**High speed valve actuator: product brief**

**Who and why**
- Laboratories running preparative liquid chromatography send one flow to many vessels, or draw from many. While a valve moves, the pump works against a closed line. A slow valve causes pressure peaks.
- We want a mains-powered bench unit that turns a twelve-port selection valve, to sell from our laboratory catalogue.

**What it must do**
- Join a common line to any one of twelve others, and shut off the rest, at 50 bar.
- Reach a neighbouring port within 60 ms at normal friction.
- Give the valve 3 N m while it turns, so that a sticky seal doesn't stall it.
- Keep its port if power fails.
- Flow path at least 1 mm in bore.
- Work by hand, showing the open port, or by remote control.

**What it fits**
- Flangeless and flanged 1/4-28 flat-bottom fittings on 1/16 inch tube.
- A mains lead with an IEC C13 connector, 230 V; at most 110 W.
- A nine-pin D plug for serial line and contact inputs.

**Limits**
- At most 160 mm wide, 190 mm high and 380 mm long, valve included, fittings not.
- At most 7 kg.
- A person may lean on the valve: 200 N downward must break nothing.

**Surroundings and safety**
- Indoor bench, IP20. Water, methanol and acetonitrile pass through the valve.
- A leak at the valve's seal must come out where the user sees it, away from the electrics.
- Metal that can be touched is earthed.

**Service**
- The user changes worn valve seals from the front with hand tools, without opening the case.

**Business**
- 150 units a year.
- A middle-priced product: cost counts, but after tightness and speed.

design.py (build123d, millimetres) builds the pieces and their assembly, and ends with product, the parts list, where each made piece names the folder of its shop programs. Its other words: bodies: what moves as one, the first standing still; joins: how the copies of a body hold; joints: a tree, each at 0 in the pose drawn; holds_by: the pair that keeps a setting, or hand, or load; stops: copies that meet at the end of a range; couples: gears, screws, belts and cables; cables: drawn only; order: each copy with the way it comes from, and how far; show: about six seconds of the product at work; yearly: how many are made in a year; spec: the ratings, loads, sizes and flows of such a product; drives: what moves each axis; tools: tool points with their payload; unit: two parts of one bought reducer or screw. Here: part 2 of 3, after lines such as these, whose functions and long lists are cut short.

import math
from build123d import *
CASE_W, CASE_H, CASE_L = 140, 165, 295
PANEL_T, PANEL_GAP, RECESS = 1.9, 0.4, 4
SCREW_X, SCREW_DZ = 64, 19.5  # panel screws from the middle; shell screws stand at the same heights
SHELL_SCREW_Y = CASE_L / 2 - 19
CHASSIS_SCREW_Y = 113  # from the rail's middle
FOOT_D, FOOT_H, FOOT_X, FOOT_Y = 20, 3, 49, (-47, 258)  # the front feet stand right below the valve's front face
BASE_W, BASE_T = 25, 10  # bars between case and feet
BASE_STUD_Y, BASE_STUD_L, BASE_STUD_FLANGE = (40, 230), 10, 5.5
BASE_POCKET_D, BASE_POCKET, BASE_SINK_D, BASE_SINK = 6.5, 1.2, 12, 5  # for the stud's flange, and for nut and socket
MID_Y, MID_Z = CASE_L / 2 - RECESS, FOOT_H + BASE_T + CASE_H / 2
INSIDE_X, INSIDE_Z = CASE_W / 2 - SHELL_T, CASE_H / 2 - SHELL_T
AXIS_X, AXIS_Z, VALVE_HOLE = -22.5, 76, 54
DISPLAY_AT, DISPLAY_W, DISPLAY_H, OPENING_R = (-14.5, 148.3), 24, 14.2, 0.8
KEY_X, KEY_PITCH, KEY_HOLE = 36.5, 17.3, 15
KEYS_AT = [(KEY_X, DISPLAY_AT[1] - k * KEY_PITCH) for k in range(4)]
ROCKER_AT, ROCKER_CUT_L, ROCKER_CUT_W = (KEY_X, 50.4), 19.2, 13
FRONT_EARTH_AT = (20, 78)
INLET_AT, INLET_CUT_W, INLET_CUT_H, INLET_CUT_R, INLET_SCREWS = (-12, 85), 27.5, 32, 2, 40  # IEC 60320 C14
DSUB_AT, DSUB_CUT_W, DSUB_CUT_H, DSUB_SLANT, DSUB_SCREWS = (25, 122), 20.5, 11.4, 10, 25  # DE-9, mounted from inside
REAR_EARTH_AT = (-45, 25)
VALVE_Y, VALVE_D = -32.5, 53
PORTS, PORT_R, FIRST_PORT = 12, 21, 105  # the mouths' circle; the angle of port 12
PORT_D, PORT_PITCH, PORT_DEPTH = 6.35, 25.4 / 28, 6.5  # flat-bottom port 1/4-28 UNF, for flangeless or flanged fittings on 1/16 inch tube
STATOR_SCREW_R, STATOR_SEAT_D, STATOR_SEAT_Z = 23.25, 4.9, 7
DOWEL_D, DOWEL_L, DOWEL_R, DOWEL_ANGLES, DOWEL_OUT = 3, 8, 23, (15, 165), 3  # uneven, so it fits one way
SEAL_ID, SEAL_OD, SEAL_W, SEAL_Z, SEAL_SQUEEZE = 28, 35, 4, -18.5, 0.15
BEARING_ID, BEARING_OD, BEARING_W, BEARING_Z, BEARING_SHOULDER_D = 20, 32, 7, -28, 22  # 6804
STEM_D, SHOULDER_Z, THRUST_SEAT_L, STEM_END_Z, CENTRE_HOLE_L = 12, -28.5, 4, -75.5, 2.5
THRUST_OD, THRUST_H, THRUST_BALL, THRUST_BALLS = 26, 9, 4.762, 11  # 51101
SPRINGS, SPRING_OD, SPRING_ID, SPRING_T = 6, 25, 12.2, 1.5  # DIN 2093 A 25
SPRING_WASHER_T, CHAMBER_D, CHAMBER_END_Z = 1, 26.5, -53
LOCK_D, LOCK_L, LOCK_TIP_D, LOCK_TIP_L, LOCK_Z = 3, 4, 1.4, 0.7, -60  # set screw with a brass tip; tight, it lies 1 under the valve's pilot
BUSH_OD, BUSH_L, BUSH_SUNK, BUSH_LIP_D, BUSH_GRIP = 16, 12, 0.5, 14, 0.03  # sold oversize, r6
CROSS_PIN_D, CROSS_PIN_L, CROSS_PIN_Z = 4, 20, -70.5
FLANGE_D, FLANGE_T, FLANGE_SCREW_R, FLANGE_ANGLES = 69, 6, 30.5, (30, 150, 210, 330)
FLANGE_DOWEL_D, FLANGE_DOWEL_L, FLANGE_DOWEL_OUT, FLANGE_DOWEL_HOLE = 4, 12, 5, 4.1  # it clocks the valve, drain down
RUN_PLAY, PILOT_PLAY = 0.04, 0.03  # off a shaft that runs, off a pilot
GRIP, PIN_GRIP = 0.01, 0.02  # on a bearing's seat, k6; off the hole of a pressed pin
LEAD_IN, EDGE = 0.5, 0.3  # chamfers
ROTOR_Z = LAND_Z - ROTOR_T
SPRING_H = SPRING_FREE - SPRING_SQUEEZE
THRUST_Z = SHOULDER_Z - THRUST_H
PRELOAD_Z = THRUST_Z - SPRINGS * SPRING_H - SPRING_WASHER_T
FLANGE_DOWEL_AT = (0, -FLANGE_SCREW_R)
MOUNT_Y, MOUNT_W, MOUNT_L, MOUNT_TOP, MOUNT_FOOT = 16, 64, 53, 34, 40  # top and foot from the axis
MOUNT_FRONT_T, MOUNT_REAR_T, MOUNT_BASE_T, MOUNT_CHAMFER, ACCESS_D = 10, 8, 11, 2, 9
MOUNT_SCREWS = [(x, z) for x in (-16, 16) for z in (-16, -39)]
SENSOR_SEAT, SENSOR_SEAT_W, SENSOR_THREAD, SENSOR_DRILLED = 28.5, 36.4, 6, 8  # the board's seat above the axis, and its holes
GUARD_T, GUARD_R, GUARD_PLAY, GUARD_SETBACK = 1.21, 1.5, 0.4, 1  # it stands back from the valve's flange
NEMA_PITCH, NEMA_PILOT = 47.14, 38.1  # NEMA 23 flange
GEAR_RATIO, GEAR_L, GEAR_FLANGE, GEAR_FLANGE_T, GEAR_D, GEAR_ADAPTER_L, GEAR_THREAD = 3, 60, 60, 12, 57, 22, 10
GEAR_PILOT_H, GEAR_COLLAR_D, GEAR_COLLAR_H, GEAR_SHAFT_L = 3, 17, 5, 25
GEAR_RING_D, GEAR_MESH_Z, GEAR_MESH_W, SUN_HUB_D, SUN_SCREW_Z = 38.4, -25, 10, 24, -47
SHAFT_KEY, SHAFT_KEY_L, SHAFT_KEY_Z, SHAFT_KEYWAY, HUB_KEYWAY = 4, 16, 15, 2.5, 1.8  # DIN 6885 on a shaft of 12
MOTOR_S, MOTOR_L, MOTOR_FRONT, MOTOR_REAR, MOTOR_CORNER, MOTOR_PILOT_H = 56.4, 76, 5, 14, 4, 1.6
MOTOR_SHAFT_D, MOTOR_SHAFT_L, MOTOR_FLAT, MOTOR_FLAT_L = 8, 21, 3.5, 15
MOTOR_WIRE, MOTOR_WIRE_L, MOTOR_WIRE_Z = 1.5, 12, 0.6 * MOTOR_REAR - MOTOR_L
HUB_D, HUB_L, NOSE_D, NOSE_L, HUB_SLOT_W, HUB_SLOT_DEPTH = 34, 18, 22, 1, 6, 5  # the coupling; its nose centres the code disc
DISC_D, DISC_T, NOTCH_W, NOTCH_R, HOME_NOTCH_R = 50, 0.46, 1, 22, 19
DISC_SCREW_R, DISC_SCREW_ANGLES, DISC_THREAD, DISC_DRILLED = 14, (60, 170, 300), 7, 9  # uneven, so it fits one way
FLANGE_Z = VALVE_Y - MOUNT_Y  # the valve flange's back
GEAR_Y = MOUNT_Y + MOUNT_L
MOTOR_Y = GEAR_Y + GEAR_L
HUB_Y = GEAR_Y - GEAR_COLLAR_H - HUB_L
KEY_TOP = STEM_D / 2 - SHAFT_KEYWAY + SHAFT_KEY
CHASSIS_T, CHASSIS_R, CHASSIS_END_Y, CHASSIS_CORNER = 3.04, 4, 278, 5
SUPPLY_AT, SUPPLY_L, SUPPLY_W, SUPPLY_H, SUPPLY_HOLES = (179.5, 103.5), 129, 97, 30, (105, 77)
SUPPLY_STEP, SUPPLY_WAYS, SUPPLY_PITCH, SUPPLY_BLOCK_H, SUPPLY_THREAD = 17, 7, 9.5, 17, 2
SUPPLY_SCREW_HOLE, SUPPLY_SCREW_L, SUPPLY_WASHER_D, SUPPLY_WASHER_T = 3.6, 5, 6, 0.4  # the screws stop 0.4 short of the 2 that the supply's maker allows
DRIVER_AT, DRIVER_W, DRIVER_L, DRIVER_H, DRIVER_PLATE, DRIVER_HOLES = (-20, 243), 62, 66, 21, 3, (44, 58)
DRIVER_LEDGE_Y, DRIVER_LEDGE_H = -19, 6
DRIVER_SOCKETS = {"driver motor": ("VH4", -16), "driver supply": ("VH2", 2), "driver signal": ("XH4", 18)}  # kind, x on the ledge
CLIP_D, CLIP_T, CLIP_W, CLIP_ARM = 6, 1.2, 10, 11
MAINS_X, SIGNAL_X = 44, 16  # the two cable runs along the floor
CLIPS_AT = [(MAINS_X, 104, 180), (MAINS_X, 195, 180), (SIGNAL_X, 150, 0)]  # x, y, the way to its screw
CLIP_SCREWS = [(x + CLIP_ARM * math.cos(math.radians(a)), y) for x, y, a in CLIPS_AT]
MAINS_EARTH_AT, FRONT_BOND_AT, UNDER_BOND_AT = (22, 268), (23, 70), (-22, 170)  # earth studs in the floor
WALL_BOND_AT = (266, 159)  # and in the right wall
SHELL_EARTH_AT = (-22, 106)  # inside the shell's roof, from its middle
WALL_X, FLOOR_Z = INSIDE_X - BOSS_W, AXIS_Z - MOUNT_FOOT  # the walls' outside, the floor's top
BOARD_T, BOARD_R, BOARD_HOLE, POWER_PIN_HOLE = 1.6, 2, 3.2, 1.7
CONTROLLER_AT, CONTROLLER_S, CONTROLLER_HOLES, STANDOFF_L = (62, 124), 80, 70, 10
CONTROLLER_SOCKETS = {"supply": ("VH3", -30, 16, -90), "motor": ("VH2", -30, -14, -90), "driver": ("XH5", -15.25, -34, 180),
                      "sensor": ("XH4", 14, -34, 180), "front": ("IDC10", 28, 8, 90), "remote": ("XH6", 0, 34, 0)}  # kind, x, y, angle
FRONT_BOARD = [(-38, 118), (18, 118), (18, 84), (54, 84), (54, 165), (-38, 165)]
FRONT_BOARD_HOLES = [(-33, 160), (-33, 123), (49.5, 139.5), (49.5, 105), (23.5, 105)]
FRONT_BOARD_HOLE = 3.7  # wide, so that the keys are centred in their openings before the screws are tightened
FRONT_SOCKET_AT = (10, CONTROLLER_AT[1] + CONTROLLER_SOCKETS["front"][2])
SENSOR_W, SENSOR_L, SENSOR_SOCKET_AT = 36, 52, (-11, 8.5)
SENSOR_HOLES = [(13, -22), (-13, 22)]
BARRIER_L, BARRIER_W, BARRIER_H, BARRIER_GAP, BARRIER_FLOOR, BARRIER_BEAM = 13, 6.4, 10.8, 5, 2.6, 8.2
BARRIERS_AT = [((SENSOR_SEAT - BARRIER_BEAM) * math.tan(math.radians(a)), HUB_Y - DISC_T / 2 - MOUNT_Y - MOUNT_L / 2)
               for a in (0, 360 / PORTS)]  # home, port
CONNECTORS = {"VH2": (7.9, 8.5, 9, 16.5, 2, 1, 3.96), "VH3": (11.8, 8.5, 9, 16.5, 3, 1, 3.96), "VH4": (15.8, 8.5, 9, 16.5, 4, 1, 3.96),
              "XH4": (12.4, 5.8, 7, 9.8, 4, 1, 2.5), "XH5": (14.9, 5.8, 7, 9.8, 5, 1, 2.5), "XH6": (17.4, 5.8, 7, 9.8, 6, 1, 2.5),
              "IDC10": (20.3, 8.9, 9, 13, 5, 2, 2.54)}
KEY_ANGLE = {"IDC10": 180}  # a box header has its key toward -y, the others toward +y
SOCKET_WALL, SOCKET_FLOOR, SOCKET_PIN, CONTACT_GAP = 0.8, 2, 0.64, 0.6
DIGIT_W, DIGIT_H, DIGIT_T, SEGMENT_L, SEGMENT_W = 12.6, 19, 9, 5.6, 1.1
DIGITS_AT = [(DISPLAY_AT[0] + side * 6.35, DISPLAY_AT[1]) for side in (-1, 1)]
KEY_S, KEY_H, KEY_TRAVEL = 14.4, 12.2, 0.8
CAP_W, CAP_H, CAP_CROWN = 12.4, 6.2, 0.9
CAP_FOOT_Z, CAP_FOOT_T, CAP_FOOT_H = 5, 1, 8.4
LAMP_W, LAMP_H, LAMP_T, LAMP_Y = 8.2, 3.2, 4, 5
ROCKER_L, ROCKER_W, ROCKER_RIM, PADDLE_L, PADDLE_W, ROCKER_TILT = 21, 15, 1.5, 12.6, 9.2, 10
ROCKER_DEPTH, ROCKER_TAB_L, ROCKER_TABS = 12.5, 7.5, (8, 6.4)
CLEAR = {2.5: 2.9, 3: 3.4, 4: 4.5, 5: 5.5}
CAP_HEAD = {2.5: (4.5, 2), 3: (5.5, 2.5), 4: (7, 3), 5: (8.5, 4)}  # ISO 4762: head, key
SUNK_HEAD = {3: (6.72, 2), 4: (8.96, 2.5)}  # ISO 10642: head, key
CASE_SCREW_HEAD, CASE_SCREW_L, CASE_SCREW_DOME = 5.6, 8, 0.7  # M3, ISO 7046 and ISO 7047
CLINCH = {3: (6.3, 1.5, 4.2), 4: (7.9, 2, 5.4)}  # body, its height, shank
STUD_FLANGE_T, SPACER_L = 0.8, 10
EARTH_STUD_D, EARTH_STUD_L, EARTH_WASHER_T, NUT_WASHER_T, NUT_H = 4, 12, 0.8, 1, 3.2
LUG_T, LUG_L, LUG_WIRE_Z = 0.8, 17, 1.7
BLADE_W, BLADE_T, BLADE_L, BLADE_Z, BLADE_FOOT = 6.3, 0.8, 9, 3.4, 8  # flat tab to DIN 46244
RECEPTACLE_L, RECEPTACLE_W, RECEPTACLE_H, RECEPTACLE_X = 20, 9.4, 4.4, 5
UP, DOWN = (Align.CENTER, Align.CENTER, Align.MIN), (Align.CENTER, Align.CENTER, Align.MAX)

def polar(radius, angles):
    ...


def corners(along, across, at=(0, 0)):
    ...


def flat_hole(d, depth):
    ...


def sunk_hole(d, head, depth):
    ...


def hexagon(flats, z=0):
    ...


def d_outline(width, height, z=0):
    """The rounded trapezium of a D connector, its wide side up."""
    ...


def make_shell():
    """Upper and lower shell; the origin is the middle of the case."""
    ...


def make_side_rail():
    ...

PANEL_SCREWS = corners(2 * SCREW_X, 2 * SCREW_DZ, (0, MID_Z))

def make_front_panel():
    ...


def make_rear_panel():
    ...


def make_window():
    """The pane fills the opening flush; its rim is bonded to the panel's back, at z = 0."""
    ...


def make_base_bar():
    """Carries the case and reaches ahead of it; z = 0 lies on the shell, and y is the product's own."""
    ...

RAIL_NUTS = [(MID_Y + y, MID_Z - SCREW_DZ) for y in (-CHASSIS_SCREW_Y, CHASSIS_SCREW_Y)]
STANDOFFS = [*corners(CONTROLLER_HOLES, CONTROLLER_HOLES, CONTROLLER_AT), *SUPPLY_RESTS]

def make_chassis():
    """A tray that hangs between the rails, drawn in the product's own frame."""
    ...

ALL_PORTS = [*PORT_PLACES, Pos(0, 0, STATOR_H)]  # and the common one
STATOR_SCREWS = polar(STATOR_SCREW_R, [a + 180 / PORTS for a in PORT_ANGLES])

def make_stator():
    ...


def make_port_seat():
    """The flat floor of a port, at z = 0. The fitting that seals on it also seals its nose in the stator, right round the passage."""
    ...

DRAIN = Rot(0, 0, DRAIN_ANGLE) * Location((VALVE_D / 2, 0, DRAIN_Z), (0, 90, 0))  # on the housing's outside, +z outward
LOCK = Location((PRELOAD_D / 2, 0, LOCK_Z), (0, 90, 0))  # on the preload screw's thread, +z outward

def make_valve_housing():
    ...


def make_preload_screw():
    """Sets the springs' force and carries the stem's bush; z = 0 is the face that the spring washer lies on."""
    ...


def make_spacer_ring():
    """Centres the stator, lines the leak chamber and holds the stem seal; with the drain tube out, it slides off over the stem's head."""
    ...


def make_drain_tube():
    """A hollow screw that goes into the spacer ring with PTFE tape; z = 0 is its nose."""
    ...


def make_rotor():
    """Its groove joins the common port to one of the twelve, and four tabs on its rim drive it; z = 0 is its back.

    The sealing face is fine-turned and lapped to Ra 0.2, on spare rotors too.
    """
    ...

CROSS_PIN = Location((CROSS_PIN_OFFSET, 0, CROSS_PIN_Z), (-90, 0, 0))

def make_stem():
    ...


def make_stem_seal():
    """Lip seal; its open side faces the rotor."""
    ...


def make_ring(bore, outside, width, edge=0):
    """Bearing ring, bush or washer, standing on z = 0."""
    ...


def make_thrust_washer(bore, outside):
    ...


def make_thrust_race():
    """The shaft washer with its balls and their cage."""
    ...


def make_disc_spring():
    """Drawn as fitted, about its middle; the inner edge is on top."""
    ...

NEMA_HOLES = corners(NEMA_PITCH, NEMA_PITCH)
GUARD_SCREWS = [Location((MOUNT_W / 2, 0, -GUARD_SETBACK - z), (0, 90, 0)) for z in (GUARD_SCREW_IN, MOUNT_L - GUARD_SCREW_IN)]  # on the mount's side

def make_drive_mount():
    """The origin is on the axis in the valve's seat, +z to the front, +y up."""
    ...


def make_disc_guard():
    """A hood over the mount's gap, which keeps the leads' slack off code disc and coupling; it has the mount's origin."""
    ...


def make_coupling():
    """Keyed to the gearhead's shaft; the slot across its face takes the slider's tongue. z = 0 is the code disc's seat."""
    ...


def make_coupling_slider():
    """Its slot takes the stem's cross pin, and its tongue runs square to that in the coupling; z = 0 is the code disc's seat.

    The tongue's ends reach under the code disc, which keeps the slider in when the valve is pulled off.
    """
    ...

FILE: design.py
def make_code_disc():
    """A notch for each port; one of them reaches in to the home track."""
    with BuildPart() as disc:
        with BuildSketch():
            Circle(DISC_D / 2)
            Circle(NOSE_D / 2 + 0.1, mode=Mode.SUBTRACT)
            with Locations(*polar(DISC_SCREW_R, DISC_SCREW_ANGLES)):
                Circle(BOARD_HOLE / 2, mode=Mode.SUBTRACT)
            with PolarLocations(NOTCH_R, PORTS):
                Rectangle(DISC_D / 2, NOTCH_W, align=(Align.MIN, Align.CENTER), mode=Mode.SUBTRACT)
            with Locations((HOME_NOTCH_R, 0)):
                Rectangle(DISC_D / 2, NOTCH_W, align=(Align.MIN, Align.CENTER), mode=Mode.SUBTRACT)
        extrude(amount=DISC_T)
    return disc.part


SUN_D = GEAR_RING_D / (GEAR_RATIO - 1)
CARRIER_T, GEAR_PLAY = 5, 0.2


def make_gearhead_housing():
    """z = 0 is its mounting face; the ring gear's teeth aren't drawn."""
    with BuildPart() as housing:
        Cylinder(GEAR_D / 2, GEAR_L, align=DOWN)
        for top, side, length in ((0, GEAR_FLANGE, GEAR_FLANGE_T), (GEAR_ADAPTER_L - GEAR_L, GEAR_D + 1, GEAR_ADAPTER_L)):
            with BuildSketch(Plane.XY.offset(top)) as square:
                Rectangle(side, side)
                chamfer(square.vertices(), MOTOR_CORNER)
            extrude(amount=-length)
        Cylinder((NEMA_PILOT - PILOT_PLAY) / 2, GEAR_PILOT_H, align=UP)
        chamfer(housing.edges().group_by(Axis.Z)[-1], LEAD_IN)
        with Locations((0, 0, GEAR_PILOT_H)):
            flat_hole(GEAR_COLLAR_D + RUN_PLAY, GEAR_L)
        with Locations((0, 0, GEAR_MESH_Z + CARRIER_T + GEAR_PLAY)):
            flat_hole(GEAR_RING_D, CARRIER_T + GEAR_MESH_W + 2 * GEAR_PLAY)
        with Locations(Location((0, 0, -GEAR_L), (180, 0, 0))):
            flat_hole(SUN_HUB_D + RUN_PLAY, GEAR_L + GEAR_MESH_Z)
            sunk_hole(NEMA_PILOT + PILOT_PLAY, NEMA_PILOT + 2 * LEAD_IN, MOTOR_PILOT_H + 1)
            with Locations(*NEMA_HOLES):
                flat_hole(5, GEAR_THREAD)
        with Locations(*NEMA_HOLES):
            flat_hole(5, GEAR_THREAD)
        with Locations(Location((0, GEAR_D, SUN_SCREW_Z), (-90, 0, 0))):  # way to the hub's set screw
            flat_hole(6, GEAR_D)
    return housing.part


def make_gearhead_carrier():
    with BuildPart() as carrier:
        with Locations((0, 0, GEAR_MESH_Z)):
            Cylinder((STEM_D - GRIP) / 2, GEAR_SHAFT_L - GEAR_MESH_Z, align=UP)
            chamfer(carrier.edges().group_by(Axis.Z)[-1], LEAD_IN)
            Cylinder(GEAR_COLLAR_D / 2, GEAR_COLLAR_H - GEAR_MESH_Z, align=UP)
            Cylinder(GEAR_RING_D / 2 - GEAR_PLAY / 2, CARRIER_T, align=UP)
            with PolarLocations((GEAR_RING_D + SUN_D) / 4, 3):  # planets
                Cylinder((GEAR_RING_D - SUN_D) / 4 - GEAR_PLAY, GEAR_MESH_W, align=DOWN)
        with BuildSketch(Plane.XZ.offset(SHAFT_KEYWAY - STEM_D / 2)):
            with Locations((0, SHAFT_KEY_Z)):
                SlotOverall(SHAFT_KEY_L, SHAFT_KEY, rotation=90)
        extrude(amount=-SHAFT_KEY, mode=Mode.SUBTRACT)
    return carrier.part


def make_gearhead_sun():
    hub_top = GEAR_MESH_Z - GEAR_MESH_W - GEAR_PLAY
    hub_l = hub_top + GEAR_L - MOTOR_PILOT_H - 1
    with BuildPart() as sun:
        with Locations((0, 0, GEAR_MESH_Z - GEAR_PLAY)):
            Cylinder(SUN_D / 2, GEAR_MESH_W, align=DOWN)
        with Locations((0, 0, hub_top)):
            Cylinder(SUN_HUB_D / 2, hub_l, align=DOWN)
        with Locations(Location((0, 0, hub_top - hub_l), (180, 0, 0))):
            sunk_hole(MOTOR_SHAFT_D + GRIP, MOTOR_SHAFT_D + 2 * LEAD_IN, MOTOR_SHAFT_L - MOTOR_PILOT_H)
        with Locations(Location((0, SUN_HUB_D / 2, SUN_SCREW_Z), (-90, 0, 0))):
            flat_hole(4, SUN_HUB_D / 2)
    return sun.part


def make_shaft_key():
    with BuildPart() as key:
        with BuildSketch():
            SlotOverall(SHAFT_KEY_L, SHAFT_KEY)
        extrude(amount=SHAFT_KEY)
        chamfer(key.edges().filter_by(Plane.XY), 0.2)
    return key.part


def motor_section(z, relieved=True):
    """The motor's square; behind the flange its corners are cut away for the screws."""
    with BuildSketch(Plane.XY.offset(z)) as section:
        Rectangle(MOTOR_S, MOTOR_S)
        chamfer(section.vertices(), MOTOR_CORNER)
        if relieved:
            with PolarLocations(NEMA_PITCH / math.sqrt(2) + MOTOR_S / 2, 4, 45):
                SlotCenterToCenter(MOTOR_S, 9.6, mode=Mode.SUBTRACT)
    return section.sketch


MOTOR_WIRES = [(1.5 - k) * 1.05 * MOTOR_WIRE for k in range(4)]


def make_motor_caps():
    with BuildPart() as caps:
        extrude(motor_section(0, relieved=False), amount=-MOTOR_FRONT)
        Cylinder(NEMA_PILOT / 2, MOTOR_PILOT_H, align=UP)
        with Locations((0, 0, MOTOR_PILOT_H)):
            flat_hole(MOTOR_SHAFT_D + 0.2, MOTOR_PILOT_H + MOTOR_FRONT - 1)
        with Locations(*NEMA_HOLES):
            flat_hole(5.1, MOTOR_FRONT)
        extrude(motor_section(-MOTOR_L), amount=MOTOR_REAR)
        with Locations((0, -MOTOR_S / 2, MOTOR_WIRE_Z)):  # where the leads come out
            Box(5 * MOTOR_WIRE, 4, 2 * MOTOR_WIRE, mode=Mode.SUBTRACT)
    return caps.part


def make_motor_stator():
    with BuildPart() as stator:
        extrude(motor_section(-MOTOR_FRONT), amount=MOTOR_FRONT + MOTOR_REAR - MOTOR_L)
    return stator.part


def make_motor_shaft():
    with BuildPart() as shaft:
        with Locations((0, 0, MOTOR_SHAFT_L)):
            Cylinder(MOTOR_SHAFT_D / 2, MOTOR_SHAFT_L + MOTOR_FRONT - 1.2, align=DOWN)
        chamfer(shaft.edges().group_by(Axis.Z)[-1], LEAD_IN)
        with Locations((0, MOTOR_FLAT, MOTOR_SHAFT_L)):
            Box(MOTOR_SHAFT_D, MOTOR_SHAFT_D, MOTOR_FLAT_L, align=(Align.CENTER, Align.MIN, Align.MAX), mode=Mode.SUBTRACT)
    return shaft.part


def make_motor_leads():
    with BuildPart() as leads:
        with Locations(*[Location((x, 2 - MOTOR_S / 2, MOTOR_WIRE_Z), (90, 0, 0)) for x in MOTOR_WIRES]):
            Cylinder(MOTOR_WIRE / 2, MOTOR_WIRE_L + 2, align=UP)
    return leads.part


# ======================================================================== electrics

def make_controller_board():
    with BuildPart() as board:
        with BuildSketch():
            RectangleRounded(CONTROLLER_S, CONTROLLER_S, BOARD_R)
            with Locations(*corners(CONTROLLER_HOLES, CONTROLLER_HOLES)):
                Circle(BOARD_HOLE / 2, mode=Mode.SUBTRACT)
            for kind, x, y, _ in (CONTROLLER_SOCKETS[name] for name in ("supply", "motor")):
                *_, pins, rows, pitch = CONNECTORS[kind]
                with Locations((x, y)), GridLocations(pitch, pitch, rows, pins):
                    Circle(POWER_PIN_HOLE / 2, mode=Mode.SUBTRACT)
        extrude(amount=BOARD_T)
    return board.part


def make_front_board():
    with BuildPart() as board:
        with BuildSketch() as outline:
            Polygon(*FRONT_BOARD, align=None)
            fillet(outline.vertices(), BOARD_R)
            with Locations(*FRONT_BOARD_HOLES):
                Circle(FRONT_BOARD_HOLE / 2, mode=Mode.SUBTRACT)
        extrude(amount=BOARD_T)
    return board.part


def make_sensor_board():
    with BuildPart() as board:
        with BuildSketch():
            RectangleRounded(SENSOR_W, SENSOR_L, BOARD_R)
            with Locations(*SENSOR_HOLES):
                Circle(BOARD_HOLE / 2, mode=Mode.SUBTRACT)
        extrude(amount=BOARD_T)
    return board.part


def make_socket(kind):
    """A shrouded header with pin 1 toward -x; the slot in its wall keys the plug."""
    length, width, height, _, pins, rows, pitch = CONNECTORS[kind]
    with BuildPart() as socket:
        Box(length, width, height, align=UP)
        with Locations((0, 0, SOCKET_FLOOR)):
            Box(length - 2 * SOCKET_WALL, width - 2 * SOCKET_WALL, height, align=UP, mode=Mode.SUBTRACT)
            Box(pitch + 0.2, width, height, (0, 0, KEY_ANGLE.get(kind, 0)), (Align.CENTER, Align.MIN, Align.MIN), Mode.SUBTRACT)
            with GridLocations(pitch, pitch, pins, rows):
                Box(SOCKET_PIN, SOCKET_PIN, height - SOCKET_FLOOR - 1, align=UP)
    return socket.part


def make_plug(kind):
    length, width, height, top, pins, rows, pitch = CONNECTORS[kind]
    with BuildPart() as plug:
        with Locations((0, 0, SOCKET_FLOOR)):
            Box(length - 2 * SOCKET_WALL, width - 2 * SOCKET_WALL, top - SOCKET_FLOOR, align=UP)
            chamfer(plug.edges().group_by(Axis.Z)[0], EDGE)
            Box(pitch, width / 2, top - SOCKET_FLOOR, (0, 0, KEY_ANGLE.get(kind, 0)), (Align.CENTER, Align.MIN, Align.MIN))  # key
            with GridLocations(pitch, pitch, pins, rows):
                Box(CONTACT_GAP, CONTACT_GAP, height - SOCKET_FLOOR, align=UP, mode=Mode.SUBTRACT)
        with Locations((0, 0, top)):
            Box(length, width, 1.2, align=DOWN)  # grip
    return plug.part


def make_light_barrier():
    with BuildPart() as barrier:
        Box(BARRIER_W, BARRIER_L, BARRIER_H, align=UP)
        with Locations((0, 0, BARRIER_FLOOR)):
            Box(BARRIER_W, BARRIER_GAP, BARRIER_H, align=UP, mode=Mode.SUBTRACT)
        with Locations((0, 0, BARRIER_BEAM)):  # the slits that the beam passes
            Box(0.5, BARRIER_GAP + 1, 2, mode=Mode.SUBTRACT)
    return barrier.part


def make_digit():
    with BuildPart() as digit:
        Box(DIGIT_W, DIGIT_H, DIGIT_T, align=UP)
        with BuildSketch(Plane.XY.offset(DIGIT_T)):
            with GridLocations(0, SEGMENT_L, 1, 3):
                SlotOverall(SEGMENT_L - SEGMENT_W, SEGMENT_W)
            with GridLocations(SEGMENT_L, SEGMENT_L, 2, 2):
                SlotOverall(SEGMENT_L - SEGMENT_W, SEGMENT_W, rotation=90)
        extrude(amount=-EDGE, mode=Mode.SUBTRACT)
    return digit.part


def make_key_housing(lamps):
    """z = 0 lies on the board. The cap's foot is captive in it; spring and contact aren't drawn."""
    with BuildPart() as housing:
        with BuildSketch():
            RectangleRounded(KEY_S, KEY_S, OPENING_R)
        extrude(amount=KEY_H)
        with Locations((0, 0, CAP_FOOT_Z - KEY_TRAVEL)):
            Box(CAP_W + 0.2, CAP_H + 0.2, KEY_H, align=UP, mode=Mode.SUBTRACT)
            Box(CAP_W + 0.2, CAP_FOOT_H + 0.2, CAP_FOOT_T + KEY_TRAVEL, align=UP, mode=Mode.SUBTRACT)
        with Locations(*[(0, y, KEY_H) for y in (LAMP_Y, -LAMP_Y)[:lamps]]):
            Box(LAMP_W, LAMP_H, LAMP_T, align=DOWN, mode=Mode.SUBTRACT)
    return housing.part


def make_key_cap():
    top = KEY_H + 0.2
    with BuildPart() as cap:
        with BuildSketch(Plane.XZ):
            with BuildLine():
                Polyline((CAP_W / 2, top), (CAP_W / 2, CAP_FOOT_Z), (-CAP_W / 2, CAP_FOOT_Z), (-CAP_W / 2, top))
                ThreePointArc((-CAP_W / 2, top), (0, top + CAP_CROWN), (CAP_W / 2, top))
            make_face()
        extrude(amount=CAP_H / 2, both=True)
        with Locations((0, 0, CAP_FOOT_Z)):
            Box(CAP_W, CAP_FOOT_H, CAP_FOOT_T, align=UP)
    return cap.part


def make_lamp():
    with BuildPart() as lamp:
        Box(LAMP_W, LAMP_H, LAMP_T, align=DOWN)
    return lamp.part


def make_rocker_housing():
    """The rim seats on the panel at z = 0; its length lies along x."""
    end, catch = ROCKER_CUT_L / 2, -PANEL_T - 0.05
    with BuildPart() as housing:
        with BuildSketch():
            RectangleRounded(ROCKER_L, ROCKER_W, 1)
        extrude(amount=ROCKER_RIM)
        chamfer(housing.edges().group_by(Axis.Z)[-1], LEAD_IN)
        Box(ROCKER_CUT_L - 0.3, ROCKER_CUT_W - 0.3, ROCKER_DEPTH, align=DOWN)
        with BuildSketch(Plane.XZ):  # snap wedges
            Polygon((end - 0.2, catch), (end - 0.2, -0.65 * ROCKER_DEPTH), (end + 0.5, catch), align=None)
            mirror(about=Plane.YZ)
        extrude(amount=ROCKER_CUT_W / 4, both=True)
        with Locations((0, 0, ROCKER_RIM)):
            Box(PADDLE_L + 0.4, PADDLE_W + 0.3, ROCKER_RIM + 4, align=DOWN, mode=Mode.SUBTRACT)
        with Locations(Location((0, 0, ROCKER_RIM / 2), (90, 0, 0))):
            Cylinder(0.65, PADDLE_W + 1.6, mode=Mode.SUBTRACT)
        with Locations(*[(x, y, -ROCKER_DEPTH) for x, y in corners(*ROCKER_TABS)]):
            Box(4.8, 0.8, ROCKER_TAB_L, align=DOWN)
    return housing.part


def make_rocker_paddle():
    """Drawn level, about its pivot."""
    top, under = ROCKER_RIM / 2 + 1.3, 2
    with BuildPart() as paddle:
        with BuildSketch(Plane.XZ) as side:
            Circle(PADDLE_L / 2)
            with Locations((0, top)):
                Rectangle(PADDLE_L, top + under, align=(Align.CENTER, Align.MAX), mode=Mode.INTERSECT)
            fillet(side.vertices().group_by(Axis.Y)[-1], 0.8)
        extrude(amount=PADDLE_W / 2, both=True)
        Cylinder(0.6, PADDLE_W + 1.5, rotation=(90, 0, 0))
    return paddle.part


SUPPLY_BLOCK_X = SUPPLY_L / 2 - SUPPLY_STEP / 2
SUPPLY_TERMINALS = [3 - SUPPLY_W / 2 + (k + 0.5) * SUPPLY_PITCH for k in range(SUPPLY_WAYS)]  # L, N, earth, 0 V twice, 48 V twice
SUPPLY_BLOCK_Y, SUPPLY_BLOCK_W, SUPPLY_SCREW_D = SUPPLY_TERMINALS[SUPPLY_WAYS // 2], SUPPLY_WAYS * SUPPLY_PITCH + 1.5, 6.6


def make_power_supply():
    with BuildPart() as supply:
        Box(SUPPLY_L, SUPPLY_W, 1.5, align=UP)
        with Locations((-SUPPLY_STEP / 2, 0)):
            Box(SUPPLY_L - SUPPLY_STEP, SUPPLY_W, SUPPLY_H, align=UP)
        with Locations((SUPPLY_BLOCK_X - 1, SUPPLY_BLOCK_Y)):
            Box(SUPPLY_STEP - 2, SUPPLY_BLOCK_W, SUPPLY_BLOCK_H, align=UP)
            with GridLocations(0, SUPPLY_PITCH, 1, SUPPLY_WAYS + 1):
                Box(SUPPLY_STEP - 2, 1.5, SUPPLY_H - 5, align=UP)
        with Locations(*[(SUPPLY_BLOCK_X, y, SUPPLY_BLOCK_H) for y in SUPPLY_TERMINALS]):
            Cylinder(SUPPLY_SCREW_D / 2, 2.5, align=UP)
        with Locations((-SUPPLY_STEP / 2, 0, SUPPLY_H)), GridLocations(8, 8, 12, 10):  # vents
            flat_hole(5, 1)
        with Locations(*corners(*SUPPLY_HOLES)):
            Cylinder(1.5, SUPPLY_THREAD, align=UP, mode=Mode.SUBTRACT)
    return supply.part


def make_terminal_cover():
    with BuildPart() as cover:
        with Locations((SUPPLY_L / 2, SUPPLY_BLOCK_Y, SUPPLY_H - 0.5)):
            Box(SUPPLY_STEP, SUPPLY_BLOCK_W, 1.2, align=(Align.MAX, Align.CENTER, Align.MAX))
            Box(1.2, SUPPLY_BLOCK_W, 7, align=(Align.MAX, Align.CENTER, Align.MAX))
    return cover.part


def make_stepper_driver():
    with BuildPart() as driver:
        with BuildSketch():
            RectangleRounded(DRIVER_W, DRIVER_L, 3)
            with Locations(*corners(*DRIVER_HOLES)):
                Circle(CLEAR[3] / 2, mode=Mode.SUBTRACT)
        extrude(amount=DRIVER_PLATE)
        with BuildSketch():
            with Locations((0, 6)):
                RectangleRounded(DRIVER_W - 6, DRIVER_L - 30, 2)
        extrude(amount=DRIVER_H)
        with Locations((0, DRIVER_LEDGE_Y)):
            Box(DRIVER_W - 10, 10, DRIVER_LEDGE_H, align=UP)
        for kind, x in DRIVER_SOCKETS.values():
            with Locations((x, DRIVER_LEDGE_Y, DRIVER_LEDGE_H)):
                add(make_socket(kind))
    return driver.part


INLET_T, INLET_DEPTH, INLET_TAB_L, INLET_PINS = 3, 24, 8, [(-7, 3), (7, 3), (0, 7)]  # live, neutral, earth


def make_mains_inlet():
    with BuildPart() as inlet:
        with BuildSketch():
            RectangleRounded(INLET_CUT_W + 3.5, INLET_CUT_H + 4, INLET_CUT_R)
            with GridLocations(INLET_SCREWS, 0, 2, 1):
                Circle(5)
            make_hull()
        extrude(amount=INLET_T)
        with BuildSketch():
            RectangleRounded(INLET_CUT_W - 0.4, INLET_CUT_H - 0.4, INLET_CUT_R + 0.3)
        extrude(amount=-INLET_DEPTH)
        with BuildSketch(Plane.XY.offset(INLET_T)):  # the cord's well
            with Locations((0, 5)):
                Polygon((-12.3, -8.3), (12.3, -8.3), (12.3, 3.3), (7.3, 8.3), (-7.3, 8.3), (-12.3, 3.3), align=None)
            with Locations(*INLET_PINS):
                Rectangle(2, 4, mode=Mode.SUBTRACT)
        extrude(amount=-16.5, mode=Mode.SUBTRACT)
        with BuildSketch(Plane.XY.offset(INLET_T)):  # seam of the fuse drawer; the pins end below the face
            with Locations((0, -10.2)):
                Rectangle(24, 8)
                Rectangle(23, 7, mode=Mode.SUBTRACT)
            with Locations(*INLET_PINS):
                Rectangle(2, 4)
        extrude(amount=-1.5, mode=Mode.SUBTRACT)
        with Locations(*[(x, y, -INLET_DEPTH) for x, y in INLET_PINS]):
            Box(0.8, 4.8, INLET_TAB_L, align=DOWN)
        with Locations((0, 0, INLET_T)), GridLocations(INLET_SCREWS, 0, 2, 1):
            sunk_hole(CLEAR[3], SUNK_HEAD[3][0], INLET_T)
    return inlet.part


DSUB_FLANGE_T, DSUB_DEPTH = 4, 9


def make_remote_socket():
    """DE-9 socket; its flange lies on the panel's back, at z = 0."""
    with BuildPart() as socket:
        with BuildSketch():
            RectangleRounded(30.8, 12.5, 1)
            with GridLocations(DSUB_SCREWS, 0, 2, 1):
                Circle(1.5, mode=Mode.SUBTRACT)
        extrude(amount=-DSUB_FLANGE_T)
        extrude(d_outline(17.4, 7.9), amount=6)
        extrude(d_outline(DSUB_CUT_W - 1, DSUB_CUT_H - 1), amount=-DSUB_DEPTH)
        for y, count in ((1.42, 5), (-1.42, 4)):
            with Locations((0, y, 6)), GridLocations(2.77, 0, count, 1):
                flat_hole(1.1, 5)
    return socket.part


def make_earth_lug():
    """Ring terminal; the wire leaves along +x."""
    with BuildPart() as lug:
        with BuildSketch():
            Circle(4)
            Rectangle(8, 4, align=(Align.MIN, Align.CENTER))
            Circle(2.15, mode=Mode.SUBTRACT)
        extrude(amount=LUG_T)
        with Locations(Location((LUG_L, 0, LUG_WIRE_Z), (0, 90, 0))):
            Cylinder(2.15, 10, align=DOWN)
            flat_hole(2.6, 1)
    return lug.part


def make_earth_tab():
    """Its foot is stud-welded to the sheet and leaves no mark outside; the blade points along +x."""
    heel, top = BLADE_FOOT / 2, BLADE_Z + BLADE_T / 2
    with BuildPart() as tab:
        with BuildSketch(Plane.XZ):
            Polygon((-heel, 0), (heel, 0), (heel, top - BLADE_T), (heel + BLADE_L, top - BLADE_T), (heel + BLADE_L, top),
                    (heel - BLADE_T, top), (heel - BLADE_T, BLADE_T), (-heel, BLADE_T), align=None)
        extrude(amount=BLADE_W / 2, both=True)
        chamfer(tab.edges().filter_by(Axis.Z).group_by(Axis.X)[-1], 2 * LEAD_IN)
    return tab.part


def make_earth_receptacle():
    """Drawn where it sits on its tab; the wire leaves along +x."""
    mouth = (Align.MIN, Align.CENTER, Align.CENTER)
    with BuildPart() as receptacle:
        with Locations((RECEPTACLE_X, 0, BLADE_Z)):
            Box(RECEPTACLE_L, RECEPTACLE_W, RECEPTACLE_H, align=mouth)
            fillet(receptacle.edges().filter_by(Axis.X), 1)
            Box(BLADE_L, BLADE_W, BLADE_T - 2 * PIN_GRIP, align=mouth, mode=Mode.SUBTRACT)
        with Locations(Location((RECEPTACLE_X + RECEPTACLE_L, 0, BLADE_Z), (0, 90, 0))):
            flat_hole(2.6, 1)
    return receptacle.part


CLIP_TOP = 2 * CLIP_T


def make_cable_clip():
    """P-clip; the cable runs along y above x = 0, the screw is at +x."""
    outer = CLIP_D / 2 + CLIP_T
    with BuildPart() as clip:
        with BuildSketch(Plane.XZ):
            Rectangle(CLIP_ARM + CLIP_W / 2, CLIP_TOP, align=(Align.MIN, Align.MIN))
            with Locations((0, outer)):
                Circle(outer)
                Circle(CLIP_D / 2, mode=Mode.SUBTRACT)
        extrude(amount=CLIP_W / 2, both=True)
        fillet(clip.edges().filter_by(Axis.Z).group_by(Axis.X)[-1], 0.4 * CLIP_W)
        with Locations((CLIP_ARM, 0, CLIP_TOP)):
            flat_hole(4.4, CLIP_TOP)
    return clip.part


# ======================================================================== fasteners

def shank(d, length):
    with BuildPart() as pin:
        Cylinder(d / 2, length, align=DOWN)
        chamfer(pin.edges().group_by(Axis.Z)[0], 0.12 * d)
    return pin.part


def cross_recess(top):
    with BuildPart() as recess:
        with Locations((0, 0, top)):
            Box(3, 0.7, 1.7, align=DOWN)
            Box(0.7, 3, 1.7, align=DOWN)
            Cone(0.4, 1.6, 1.7, align=DOWN, mode=Mode.INTERSECT)
    return recess.part


def make_cap_screw(d, length):
    head, key = CAP_HEAD[d]
    with BuildPart() as screw:
        Cylinder(head / 2, d, align=UP)
        chamfer(screw.edges().group_by(Axis.Z)[-1], 0.09 * d)
        add(shank(d, length))
        extrude(hexagon(key, d), amount=-0.55 * d, mode=Mode.SUBTRACT)
    return screw.part


def make_sunk_screw(d, length):
    head, key = SUNK_HEAD[d]
    with BuildPart() as screw:
        Cone(d / 2, head / 2, (head - d) / 2, align=DOWN)
        add(shank(d, length))
        extrude(hexagon(key), amount=-0.44 * d, mode=Mode.SUBTRACT)
    return screw.part


def make_case_screw(dome=0):
    """Countersunk M3 with a cross recess, flat or raised."""
    with BuildPart() as screw:
        Cone(1.5, CASE_SCREW_HEAD / 2, CASE_SCREW_HEAD / 2 - 1.5, align=DOWN)
        add(shank(3, CASE_SCREW_L))
        if dome:
            with BuildSketch(Plane.XZ):
                with BuildLine():
                    Polyline((0, dome), (0, 0), (CASE_SCREW_HEAD / 2, 0))
                    TangentArc((0, dome), (CASE_SCREW_HEAD / 2, 0), tangent=(1, 0))
                make_face()
            revolve(axis=Axis.Z)
        add(cross_recess(dome), mode=Mode.SUBTRACT)
    return screw.part


def make_pan_screw(length):
    with BuildPart() as screw:
        Cylinder(2.8, 2.4, align=UP)
        fillet(screw.edges().group_by(Axis.Z)[-1], 1.2)
        add(shank(3, length))
        add(cross_recess(2.4), mode=Mode.SUBTRACT)
    return screw.part


def make_supply_screw():
    """A pan head screw on its captive toothed washer, which is drawn pressed flat and lies on z = 0."""
    with BuildPart() as screw:
        Cylinder(SUPPLY_WASHER_D / 2, SUPPLY_WASHER_T, align=UP)
        with Locations((0, 0, SUPPLY_WASHER_T)):
            add(make_pan_screw(SUPPLY_SCREW_L))
    return screw.part


def make_set_screw(d, length):
    with BuildPart() as screw:
        add(shank(d, length))
        extrude(hexagon(d / 2), amount=-d / 2, mode=Mode.SUBTRACT)
    return screw.part


def make_lock_screw():
    """z = 0 is the end of its brass tip."""
    with BuildPart() as screw:
        Cylinder(LOCK_TIP_D / 2, LOCK_TIP_L, align=UP)
        with Locations((0, 0, LOCK_L)):
            add(make_set_screw(LOCK_D, LOCK_L - LOCK_TIP_L))
        chamfer(screw.edges().filter_by(GeomType.CIRCLE).sort_by(Axis.Z)[-1], EDGE)
    return screw.part


def make_jack_screw():
    with BuildPart() as screw:
        extrude(hexagon(4.8), amount=5)
        add(shank(3, 6))
        with Locations((0, 0, 5)):
            flat_hole(2.85, 4)
    return screw.part


def make_dowel(d, length):
    with BuildPart() as pin:
        Cylinder(d / 2, length, align=UP)
        chamfer(pin.edges().filter_by(GeomType.CIRCLE), 0.1 * d)
    return pin.part


def make_clinch_nut(d):
    body, height, neck = CLINCH[d]
    with BuildPart() as nut:
        Cylinder(body / 2, height, align=UP)
        Cylinder(neck / 2, 0.9, align=DOWN)
        Hole(d / 2)
    return nut.part


def make_weld_stud(d, length, flange):
    with BuildPart() as stud:
        with Locations(Location((0, 0, 0), (180, 0, 0))):
            add(shank(d, length))
        Cylinder(flange / 2, STUD_FLANGE_T, align=UP)
    return stud.part


def make_clinch_stud(d, length):
    """z = 0 is the sheet's far face, in which its head lies flush."""
    with BuildPart() as stud:
        with Locations(Location((0, 0, 0), (180, 0, 0))):
            add(shank(d, length))
    return stud.part


def make_board_spacer():
    with BuildPart() as spacer:
        extrude(hexagon(5.5).rotate(Axis.Z, 30), amount=SPACER_L)
        Hole(1.5)
    return spacer.part


def make_earth_nut():
    """A hexagon nut on its captive conical washer, which is drawn pressed flat."""
    with BuildPart() as nut:
        Cylinder(4.5, NUT_WASHER_T, align=UP)
        extrude(hexagon(7, NUT_WASHER_T), amount=NUT_H)
        Hole(EARTH_STUD_D / 2)
    return nut.part


def make_foot():
    with BuildPart() as foot:
        Cone(0.42 * FOOT_D, FOOT_D / 2, FOOT_H, align=DOWN)
    return foot.part


# ======================================================================== places

FLIP = Rot(180, 0, 0)
FRONT = Location(Plane((0, 0, 0), x_dir=(1, 0, 0), z_dir=(0, -1, 0)))
REAR = Location(Plane((0, 2 * MID_Y, 0), x_dir=(-1, 0, 0), z_dir=(0, 1, 0)))
HALVES = [Location((0, MID_Y, MID_Z), (0, a, 0)) for a in (0, 180)]
RAILS = [Location((0, MID_Y, MID_Z), (0, 0, a)) * Pos(INSIDE_X, 0, 0) for a in (0, 180)]
BASE_STUDS = [Pos(x, y, FOOT_H + BASE_T) * FLIP for x in (-FOOT_X, FOOT_X) for y in BASE_STUD_Y]  # under the lower shell


def on_axis(y):
    return Location((AXIS_X, y, AXIS_Z), (90, 0, 0))


def on_wall(at, x=WALL_X - CHASSIS_T):
    """On the inside of the chassis's right wall: +x to the front, +y up."""
    return Location(Plane((x, *at), x_dir=(0, -1, 0), z_dir=(-1, 0, 0)))


def behind(panel, at):
    return panel * Pos(*at, -PANEL_T) * FLIP


VALVE, MOUNT, GEAR = map(on_axis, (VALVE_Y, MOUNT_Y, GEAR_Y))
HUB = on_axis(HUB_Y) * Rot(0, 0, 90)  # keyway and home notch up
MOTOR = on_axis(MOTOR_Y) * Rot(0, 0, 180)  # leads up
SUPPLY = on_wall(SUPPLY_AT) * Rot(0, 0, 180)  # terminals behind the motor, those of the mains above the rails: a straight driver reaches them
CONTROLLER = on_wall(CONTROLLER_AT, WALL_X - STANDOFF_L)
DRIVER = Pos(*DRIVER_AT, FLOOR_Z)
SENSOR = Pos(AXIS_X, MOUNT_Y + MOUNT_L / 2, AXIS_Z + SENSOR_SEAT)
KEYBOARD = FRONT * Pos(0, 0, -PANEL_T - STUD_FLANGE_T - SPACER_L - BOARD_T)
KEYS = [KEYBOARD * Pos(*at, BOARD_T) for at in KEYS_AT]
ROCKER = FRONT * Pos(*ROCKER_AT) * Rot(0, 0, -90)

INLET, DSUB = REAR * Pos(*INLET_AT), REAR * Pos(*DSUB_AT, -PANEL_T)
SOCKETS = {name: CONTROLLER * Location((x, y, BOARD_T), (0, 0, a)) for name, (_, x, y, a) in CONTROLLER_SOCKETS.items()}
SOCKETS["sensor board"] = SENSOR * Location((*SENSOR_SOCKET_AT, BOARD_T), (0, 0, 90))
SOCKETS["front board"] = KEYBOARD * Pos(*FRONT_SOCKET_AT) * FLIP * Rot(0, 0, -90)  # pin 1 at the bottom, as on the controller
SOCKETS.update({name: DRIVER * Pos(x, DRIVER_LEDGE_Y, DRIVER_LEDGE_H) for name, (_, x) in DRIVER_SOCKETS.items()})
SIGNAL_SOCKETS = [SOCKETS[name] for name in ("sensor", "sensor board")]
RIBBON_SOCKETS = [SOCKETS[name] for name in ("front", "front board")]
# Earth studs in the chassis, each with the ways that its lugs point; the first carries the inlet's earth alone
EARTH_STUDS = [(Pos(*MAINS_EARTH_AT, FLOOR_Z), [-90]), (Pos(*FRONT_BOND_AT, FLOOR_Z), [-90]), (on_wall(WALL_BOND_AT), [-90, 0]),
               (Pos(*UNDER_BOND_AT, FLOOR_Z - CHASSIS_T) * FLIP, [90, -90])]
LUGS = [stud * Location((0, 0, EARTH_WASHER_T + k * LUG_T), (0, 0, a)) for stud, ways in EARTH_STUDS for k, a in enumerate(ways)]
EARTH_TABS = [behind(FRONT, FRONT_EARTH_AT) * Rot(0, 0, 90), behind(REAR, REAR_EARTH_AT),
              *[half * Pos(*SHELL_EARTH_AT, INSIDE_Z) * FLIP * Rot(0, 0, 90) for half in HALVES]]

if __name__ == "__main__":
    shell, rail, foot = make_shell(), make_side_rail(), make_foot()
    shell_screw, panel_screw = make_case_screw(), make_case_screw(CASE_SCREW_DOME)
    rail_screw, inlet_screw = make_sunk_screw(4, 14), make_sunk_screw(3, 8)
    stator_screw, valve_screw, clip_screw = make_cap_screw(2.5, 12), make_cap_screw(4, 16), make_cap_screw(4, 8)
    short_m5, long_m5, set_screw = make_cap_screw(5, 12), make_cap_screw(5, 16), make_set_screw(4, 8)
    cap_6, driver_screw = make_cap_screw(3, 6), make_cap_screw(3, 8)
    pan_5, pan_6, supply_screw, jack_screw = make_pan_screw(5), make_pan_screw(6), make_supply_screw(), make_jack_screw()
    dowel, spring, port_seat = make_dowel(DOWEL_D, DOWEL_L), make_disc_spring(), make_port_seat()
    nut_m3, nut_m4, standoff = make_clinch_nut(3), make_clinch_nut(4), make_ring(3, CLINCH[3][2], STANDOFF_L)
    board_stud, spacer = make_weld_stud(3, 6, 4.5), make_board_spacer()
    base_bar, base_stud = make_base_bar(), make_weld_stud(4, BASE_STUD_L, BASE_STUD_FLANGE)
    earth_stud, earth_washer, earth_nut = make_clinch_stud(EARTH_STUD_D, EARTH_STUD_L), make_ring(4.3, 8, EARTH_WASHER_T), make_earth_nut()
    lug, earth_tab, receptacle, clip = make_earth_lug(), make_earth_tab(), make_earth_receptacle(), make_cable_clip()
    twin_key, single_key, cap, lamp = make_key_housing(2), make_key_housing(1), make_key_cap(), make_lamp()
    digit, barrier = make_digit(), make_light_barrier()
    socket, plug = ({kind: make(kind) for kind in CONNECTORS} for make in (make_socket, make_plug))
    assembly = Compound(children=[
        *[half * shell for half in HALVES],  # Shell
        *[place * rail for place in RAILS],  # Side rail
        FRONT * make_front_panel(),  # Front panel-1
        REAR * make_rear_panel(),  # Rear panel-1
        FRONT * Pos(*DISPLAY_AT, -PANEL_T) * make_window(),  # Window-1
        Location() * make_chassis(),  # Chassis-1
        *[Pos(x, y, FOOT_H) * foot for x in (-FOOT_X, FOOT_X) for y in FOOT_Y],  # Foot
        *[Pos(x, 0, FOOT_H + BASE_T) * base_bar for x in (-FOOT_X, FOOT_X)],  # Base bar
        *[stud * base_stud for stud in BASE_STUDS],  # Base stud
        *[half * Location((side * CASE_W / 2, y, SCREW_DZ), (0, side * 90, 0)) * shell_screw
          for half in HALVES for side in (-1, 1) for y in (-SHELL_SCREW_Y, SHELL_SCREW_Y)],  # Shell screw
        *[panel * Pos(*at) * panel_screw for panel in (FRONT, REAR) for at in PANEL_SCREWS],  # Panel screw
        *[place * Location((0, y, -SCREW_DZ), (0, 90, 0)) * rail_screw for place in RAILS for y in (-CHASSIS_SCREW_Y, CHASSIS_SCREW_Y)],  # Rail screw
        *[Location((side * (WALL_X - CHASSIS_T), *at), (0, -side * 90, 0)) * nut_m4 for side in (1, -1) for at in RAIL_NUTS],  # Clinch nut M4
        *[Pos(*at, FLOOR_Z - CHASSIS_T) * FLIP * nut_m4 for at in CLIP_SCREWS],  # Clinch nut M4
        *[DRIVER * Pos(*at, -CHASSIS_T) * FLIP * nut_m3 for at in corners(*DRIVER_HOLES)],  # Clinch nut M3
        *[INLET * Pos(side * INLET_SCREWS / 2, 0, -PANEL_T) * FLIP * nut_m3 for side in (-1, 1)],  # Clinch nut M3

        VALVE * make_valve_housing(),  # Valve housing-1
        VALVE * make_stator(),  # Stator-1
        *[VALVE * port * Pos(0, 0, -PORT_DEPTH) * port_seat for port in ALL_PORTS],  # Port seat
        *[VALVE * Pos(*at, STATOR_SEAT_Z) * stator_screw for at in STATOR_SCREWS],  # Stator screw
        *[VALVE * Pos(*at, DOWEL_OUT - DOWEL_L) * dowel for at in polar(DOWEL_R, DOWEL_ANGLES)],  # Stator dowel
        VALVE * make_spacer_ring(),  # Spacer ring-1
        VALVE * DRAIN * make_drain_tube(),  # Drain tube-1
        VALVE * Pos(0, 0, ROTOR_Z) * make_rotor(),  # Rotor-1
        VALVE * make_stem(),  # Stem-1
        VALVE * CROSS_PIN * Pos(0, 0, -CROSS_PIN_L / 2) * make_dowel(CROSS_PIN_D, CROSS_PIN_L),  # Cross pin-1
        VALVE * Pos(0, 0, SEAL_Z) * make_stem_seal(),  # Stem seal-1
        VALVE * Pos(0, 0, BEARING_Z) * make_ring(BEARING_ID, 23.8, BEARING_W),  # Bearing inner ring-1
        VALVE * Pos(0, 0, BEARING_Z) * make_ring(24, BEARING_OD, BEARING_W, EDGE),  # Bearing outer ring-1
        VALVE * Pos(0, 0, SHOULDER_Z) * FLIP * make_thrust_race(),  # Thrust shaft washer-1
        VALVE * Pos(0, 0, THRUST_Z) * make_thrust_washer(STEM_D + 1, THRUST_OD),  # Thrust housing washer-1
        *[VALVE * Location((0, 0, THRUST_Z - (k + 0.5) * SPRING_H), (180 * (k + 1), 0, 0)) * spring for k in range(SPRINGS)],  # Disc spring
        VALVE * Pos(0, 0, PRELOAD_Z) * make_ring(STEM_D + 0.1, THRUST_OD, SPRING_WASHER_T),  # Spring washer-1
        VALVE * Pos(0, 0, PRELOAD_Z) * make_preload_screw(),  # Preload screw-1
        VALVE * LOCK * make_lock_screw(),  # Lock screw-1
        VALVE * Pos(0, 0, PRELOAD_Z - BUSH_SUNK - BUSH_L) * make_ring(STEM_D, BUSH_OD + BUSH_GRIP, BUSH_L, 0.4),  # Bush-1
        *[VALVE * Pos(*at, FLANGE_Z + FLANGE_T) * valve_screw for at in polar(FLANGE_SCREW_R, FLANGE_ANGLES)],  # Valve screw

        MOUNT * make_drive_mount(),  # Drive mount-1
        MOUNT * Pos(*FLANGE_DOWEL_AT, FLANGE_DOWEL_OUT - FLANGE_DOWEL_L) * make_dowel(FLANGE_DOWEL_D, FLANGE_DOWEL_L),  # Flange dowel-1
        *[MOUNT * Location((x, -MOUNT_FOOT - CHASSIS_T, z), (90, 0, 0)) * short_m5 for x, z in MOUNT_SCREWS],  # Mount screw
        HUB * make_coupling(),  # Coupling-1
        HUB * Location((KEY_TOP + 8, 0, -HUB_L / 2), (0, 90, 0)) * set_screw,  # Set screw-1
        HUB * make_coupling_slider(),  # Coupling slider-1
        HUB * make_code_disc(),  # Code disc-1
        *[HUB * Pos(*at, DISC_T) * pan_6 for at in polar(DISC_SCREW_R, DISC_SCREW_ANGLES)],  # Disc screw
        GEAR * make_gearhead_housing(),  # Gearhead housing-1
        GEAR * make_gearhead_carrier(),  # Gearhead carrier-1
        GEAR * make_gearhead_sun(),  # Gearhead sun-1
        GEAR * Location((0, MOTOR_FLAT + 8, SUN_SCREW_Z), (-90, 0, 0)) * set_screw,  # Set screw-2
        GEAR * Location((0, KEY_TOP - SHAFT_KEY, SHAFT_KEY_Z), (-90, 0, 90)) * make_shaft_key(),  # Shaft key-1
        *[GEAR * Pos(*at, MOUNT_REAR_T) * long_m5 for at in NEMA_HOLES],  # Gearhead screw
        MOTOR * make_motor_caps(),  # Motor caps-1
        MOTOR * make_motor_stator(),  # Motor stator-1
        on_axis(MOTOR_Y) * make_motor_shaft(),  # Motor shaft-1
        MOTOR * make_motor_leads(),  # Motor leads-1
        *[MOTOR * Pos(*at, -MOTOR_FRONT) * FLIP * short_m5 for at in NEMA_HOLES],  # Motor screw
        SENSOR * make_sensor_board(),  # Sensor board-1
        *[SENSOR * Pos(*at) * FLIP * barrier for at in BARRIERS_AT],  # Light barrier
        *[SENSOR * Pos(*at, BOARD_T) * pan_6 for at in SENSOR_HOLES],  # Sensor screw
        MOUNT * make_disc_guard(),  # Disc guard-1
        *[MOUNT * place * Pos(0, 0, GUARD_T) * cap_6 for place in GUARD_SCREWS],  # Guard screw

        SUPPLY * make_power_supply(),  # Power supply-1
        SUPPLY * make_terminal_cover(),  # Terminal cover-1
        *[SUPPLY * Pos(*at, -CHASSIS_T) * FLIP * supply_screw for at in corners(*SUPPLY_HOLES)],  # Supply screw
        DRIVER * make_stepper_driver(),  # Stepper driver-1
        *[DRIVER * Pos(*at, DRIVER_PLATE) * driver_screw for at in corners(*DRIVER_HOLES)],  # Driver screw
        CONTROLLER * make_controller_board(),  # Controller board-1
        *[on_wall(at, WALL_X) * standoff for at in STANDOFFS],  # Standoff
        *[CONTROLLER * Pos(*at, BOARD_T) * cap_6 for at in corners(CONTROLLER_HOLES, CONTROLLER_HOLES)],  # Controller screw
        SOCKETS["supply"] * socket["VH3"],  # Input header-1
        SOCKETS["supply"] * plug["VH3"],  # Input plug-1
        SOCKETS["motor"] * socket["VH2"],  # Power header-1
        *[SOCKETS[name] * plug["VH2"] for name in ("motor", "driver supply")],  # Power plug
        SOCKETS["driver motor"] * plug["VH4"],  # Motor plug-1
        SOCKETS["driver"] * socket["XH5"],  # Step header-1
        SOCKETS["driver"] * plug["XH5"],  # Step plug-1
        *[place * socket["XH4"] for place in SIGNAL_SOCKETS],  # Signal header
        *[place * plug["XH4"] for place in [*SIGNAL_SOCKETS, SOCKETS["driver signal"]]],  # Signal plug
        *[place * socket["IDC10"] for place in RIBBON_SOCKETS],  # Ribbon header
        *[place * plug["IDC10"] for place in RIBBON_SOCKETS],  # Ribbon plug
        SOCKETS["remote"] * socket["XH6"],  # Remote header-1
        SOCKETS["remote"] * plug["XH6"],  # Remote plug-1
        *[Location((x, y, FLOOR_Z), (0, 0, a)) * clip for x, y, a in CLIPS_AT],  # Cable clip
        *[Pos(*at, FLOOR_Z + CLIP_TOP) * clip_screw for at in CLIP_SCREWS],  # Clip screw
        *[stud * Pos(0, 0, -CHASSIS_T) * earth_stud for stud, _ in EARTH_STUDS],  # Earth stud
        *[stud * earth_washer for stud, _ in EARTH_STUDS],  # Earth washer
        *[place * lug for place in LUGS],  # Earth lug
        *[stud * Pos(0, 0, EARTH_WASHER_T + len(ways) * LUG_T) * earth_nut for stud, ways in EARTH_STUDS],  # Earth nut
        *[stud * Pos(0, 0, BASE_T - BASE_SINK) * earth_nut for stud in BASE_STUDS],  # Earth nut
        *[place * earth_tab for place in EARTH_TABS],  # Earth tab
        *[place * receptacle for place in EARTH_TABS],  # Earth receptacle
        INLET * make_mains_inlet(),  # Mains inlet-1
        *[INLET * Pos(side * INLET_SCREWS / 2, 0, INLET_T) * inlet_screw for side in (-1, 1)],  # Inlet screw
        DSUB * make_remote_socket(),  # Remote socket-1
        *[DSUB * Pos(side * DSUB_SCREWS / 2, 0, PANEL_T) * jack_screw for side in (-1, 1)],  # Jack screw

        KEYBOARD * make_front_board(),  # Front board-1
        *[behind(FRONT, at) * board_stud for at in FRONT_BOARD_HOLES],  # Board stud
        *[behind(FRONT, at) * Pos(0, 0, STUD_FLANGE_T) * spacer for at in FRONT_BOARD_HOLES],  # Board spacer
        *[KEYBOARD * Pos(*at) * FLIP * pan_5 for at in FRONT_BOARD_HOLES],  # Front board screw
        *[KEYBOARD * Pos(*at, BOARD_T) * digit for at in DIGITS_AT],  # Digit
        *[key * twin_key for key in KEYS[:2]],  # Two-lamp key
        *[key * single_key for key in KEYS[2:]],  # One-lamp key
        *[key * cap for key in KEYS],  # Key cap
        *[KEYS[k] * Pos(0, y, KEY_H) * lamp for k, y in ((0, LAMP_Y), (0, -LAMP_Y), (1, -LAMP_Y))],  # Green lamp
        *[key * Pos(0, LAMP_Y, KEY_H) * lamp for key in KEYS[1:]],  # Red lamp
        ROCKER * make_rocker_housing(),  # Rocker housing-1
        ROCKER * Location((0, 0, ROCKER_RIM / 2), (0, -ROCKER_TILT, 0)) * make_rocker_paddle(),  # Rocker paddle-1
    ])


# ======================================================================== wiring

def point(place, x=0, y=0, z=0):
    return (place * Pos(x, y, z)).position


def lead(d, colour, *way):
    """A cable along the corners of its way, each rounded to four diameters."""
    way = [Vector(p) for p in way]
    runs = [(b - a).normalized() for a, b in zip(way, way[1:])]
    through = [(way[0], runs[0])]
    for corner, before, after in zip(way[1:], runs, runs[1:]):
        setback = 4 * d * math.tan(math.radians(before.get_angle(after)) / 2)
        through += [(corner - before * setback, before), (corner + after * setback, after)]
    through.append((way[-1], runs[-1]))
    return {"d": d, "finish": f"{colour} plastic", "through": [["frame", list(p), list(run)] for p, run in through]}


def abreast(way, across, up):
    """The way of one wire in a bundle that bends about x."""
    way = [Vector(p) for p in way]
    normals = [Vector(1, 0, 0).cross(b - a).normalized() for a, b in zip(way, way[1:])]
    return [p + Vector(across, 0, 0) + (m + n) * up / (1 + m.dot(n)) for p, m, n in zip(way, [normals[0], *normals], [*normals, normals[-1]])]


def out_of(place, length, x=0, y=0, z=0, way=(0, 0, 1)):
    """A cable's end at a terminal, and its first corner."""
    return [point(place, x, y, z), point(place, x + way[0] * length, y + way[1] * length, z + way[2] * length)]


def at_lug(k, length):
    return out_of(LUGS[k], length, LUG_L - 1, 0, LUG_WIRE_Z, (1, 0, 0))


def at_tab(k, length):
    return out_of(EARTH_TABS[k], length, RECEPTACLE_X + RECEPTACLE_L - 1, 0, BLADE_Z, (1, 0, 0))


def at_inlet(k, length):
    return out_of(INLET, length, *INLET_PINS[k], -INLET_DEPTH - INLET_TAB_L, (0, 0, -1))


def at_rocker(k, length):
    return out_of(ROCKER, length, *corners(*ROCKER_TABS)[k], -ROCKER_DEPTH - ROCKER_TAB_L, (0, 0, -1))


def at_supply(k, length):
    return out_of(SUPPLY, length, SUPPLY_BLOCK_X + SUPPLY_SCREW_D / 2, SUPPLY_TERMINALS[k], SUPPLY_BLOCK_H + 1.25, (1, 0, 0))


def at_plug(name, kind, length, x=0):
    return out_of(SOCKETS[name], length, x, 0, CONNECTORS[kind][3])


MAINS_WIRE, POWER_WIRE, SIGNAL_WIRE, REMOTE_CABLE, RIBBON_CORE, RIBBON_PITCH = 2.2, 2, 1.2, 4, 1.2, 1.27
RUN_Z = FLOOR_Z + CLIP_T + CLIP_D / 2
VH_PIN, XH_PITCH = CONNECTORS["VH2"][6] / 2, CONNECTORS["XH4"][6]
SIGNAL_CORES = list(zip((-1.5, -0.5, 0.5, 1.5), ("red", "yellow", "white", "black")))  # place in the plug, colour
CORE_PITCH, SIGNAL_RUN = 1.3, [(21.4, 112, 70), (SIGNAL_X, 130, RUN_Z + 0.9), (SIGNAL_X, 190, RUN_Z + 0.9), (SIGNAL_X, 198, 80)]
RIBBON_CORES = [(k - 4.5) * RIBBON_PITCH for k in range(10)]
RIBBON_LOOP = [(-36, 32.3), (-36, 42), (17, 42)]
MAINS_LOOP = [(KEY_X, 42, ROCKER_AT[1]), (31, 86, ROCKER_AT[1]), (31, 86, 73), (38, 56, 73), (MAINS_X, 56, RUN_Z), (MAINS_X, 240, RUN_Z)]
MAINS_GAP, UNDER_INLET_Z, UNDER_FLOOR_Z = 1.15, 65, 25  # each of the four wires from the bundle's middle; heights of the slack at the rear
EARTH = "#8fb820"


def from_rocker(k, across, up, y):
    """From one of the rocker's tabs through the service loop and along the floor to y."""
    *loop, end = abreast(MAINS_LOOP, across * MAINS_GAP, up * MAINS_GAP)[1:]
    return [*at_rocker(k, 22), *loop, (end.X, y, end.Z)]
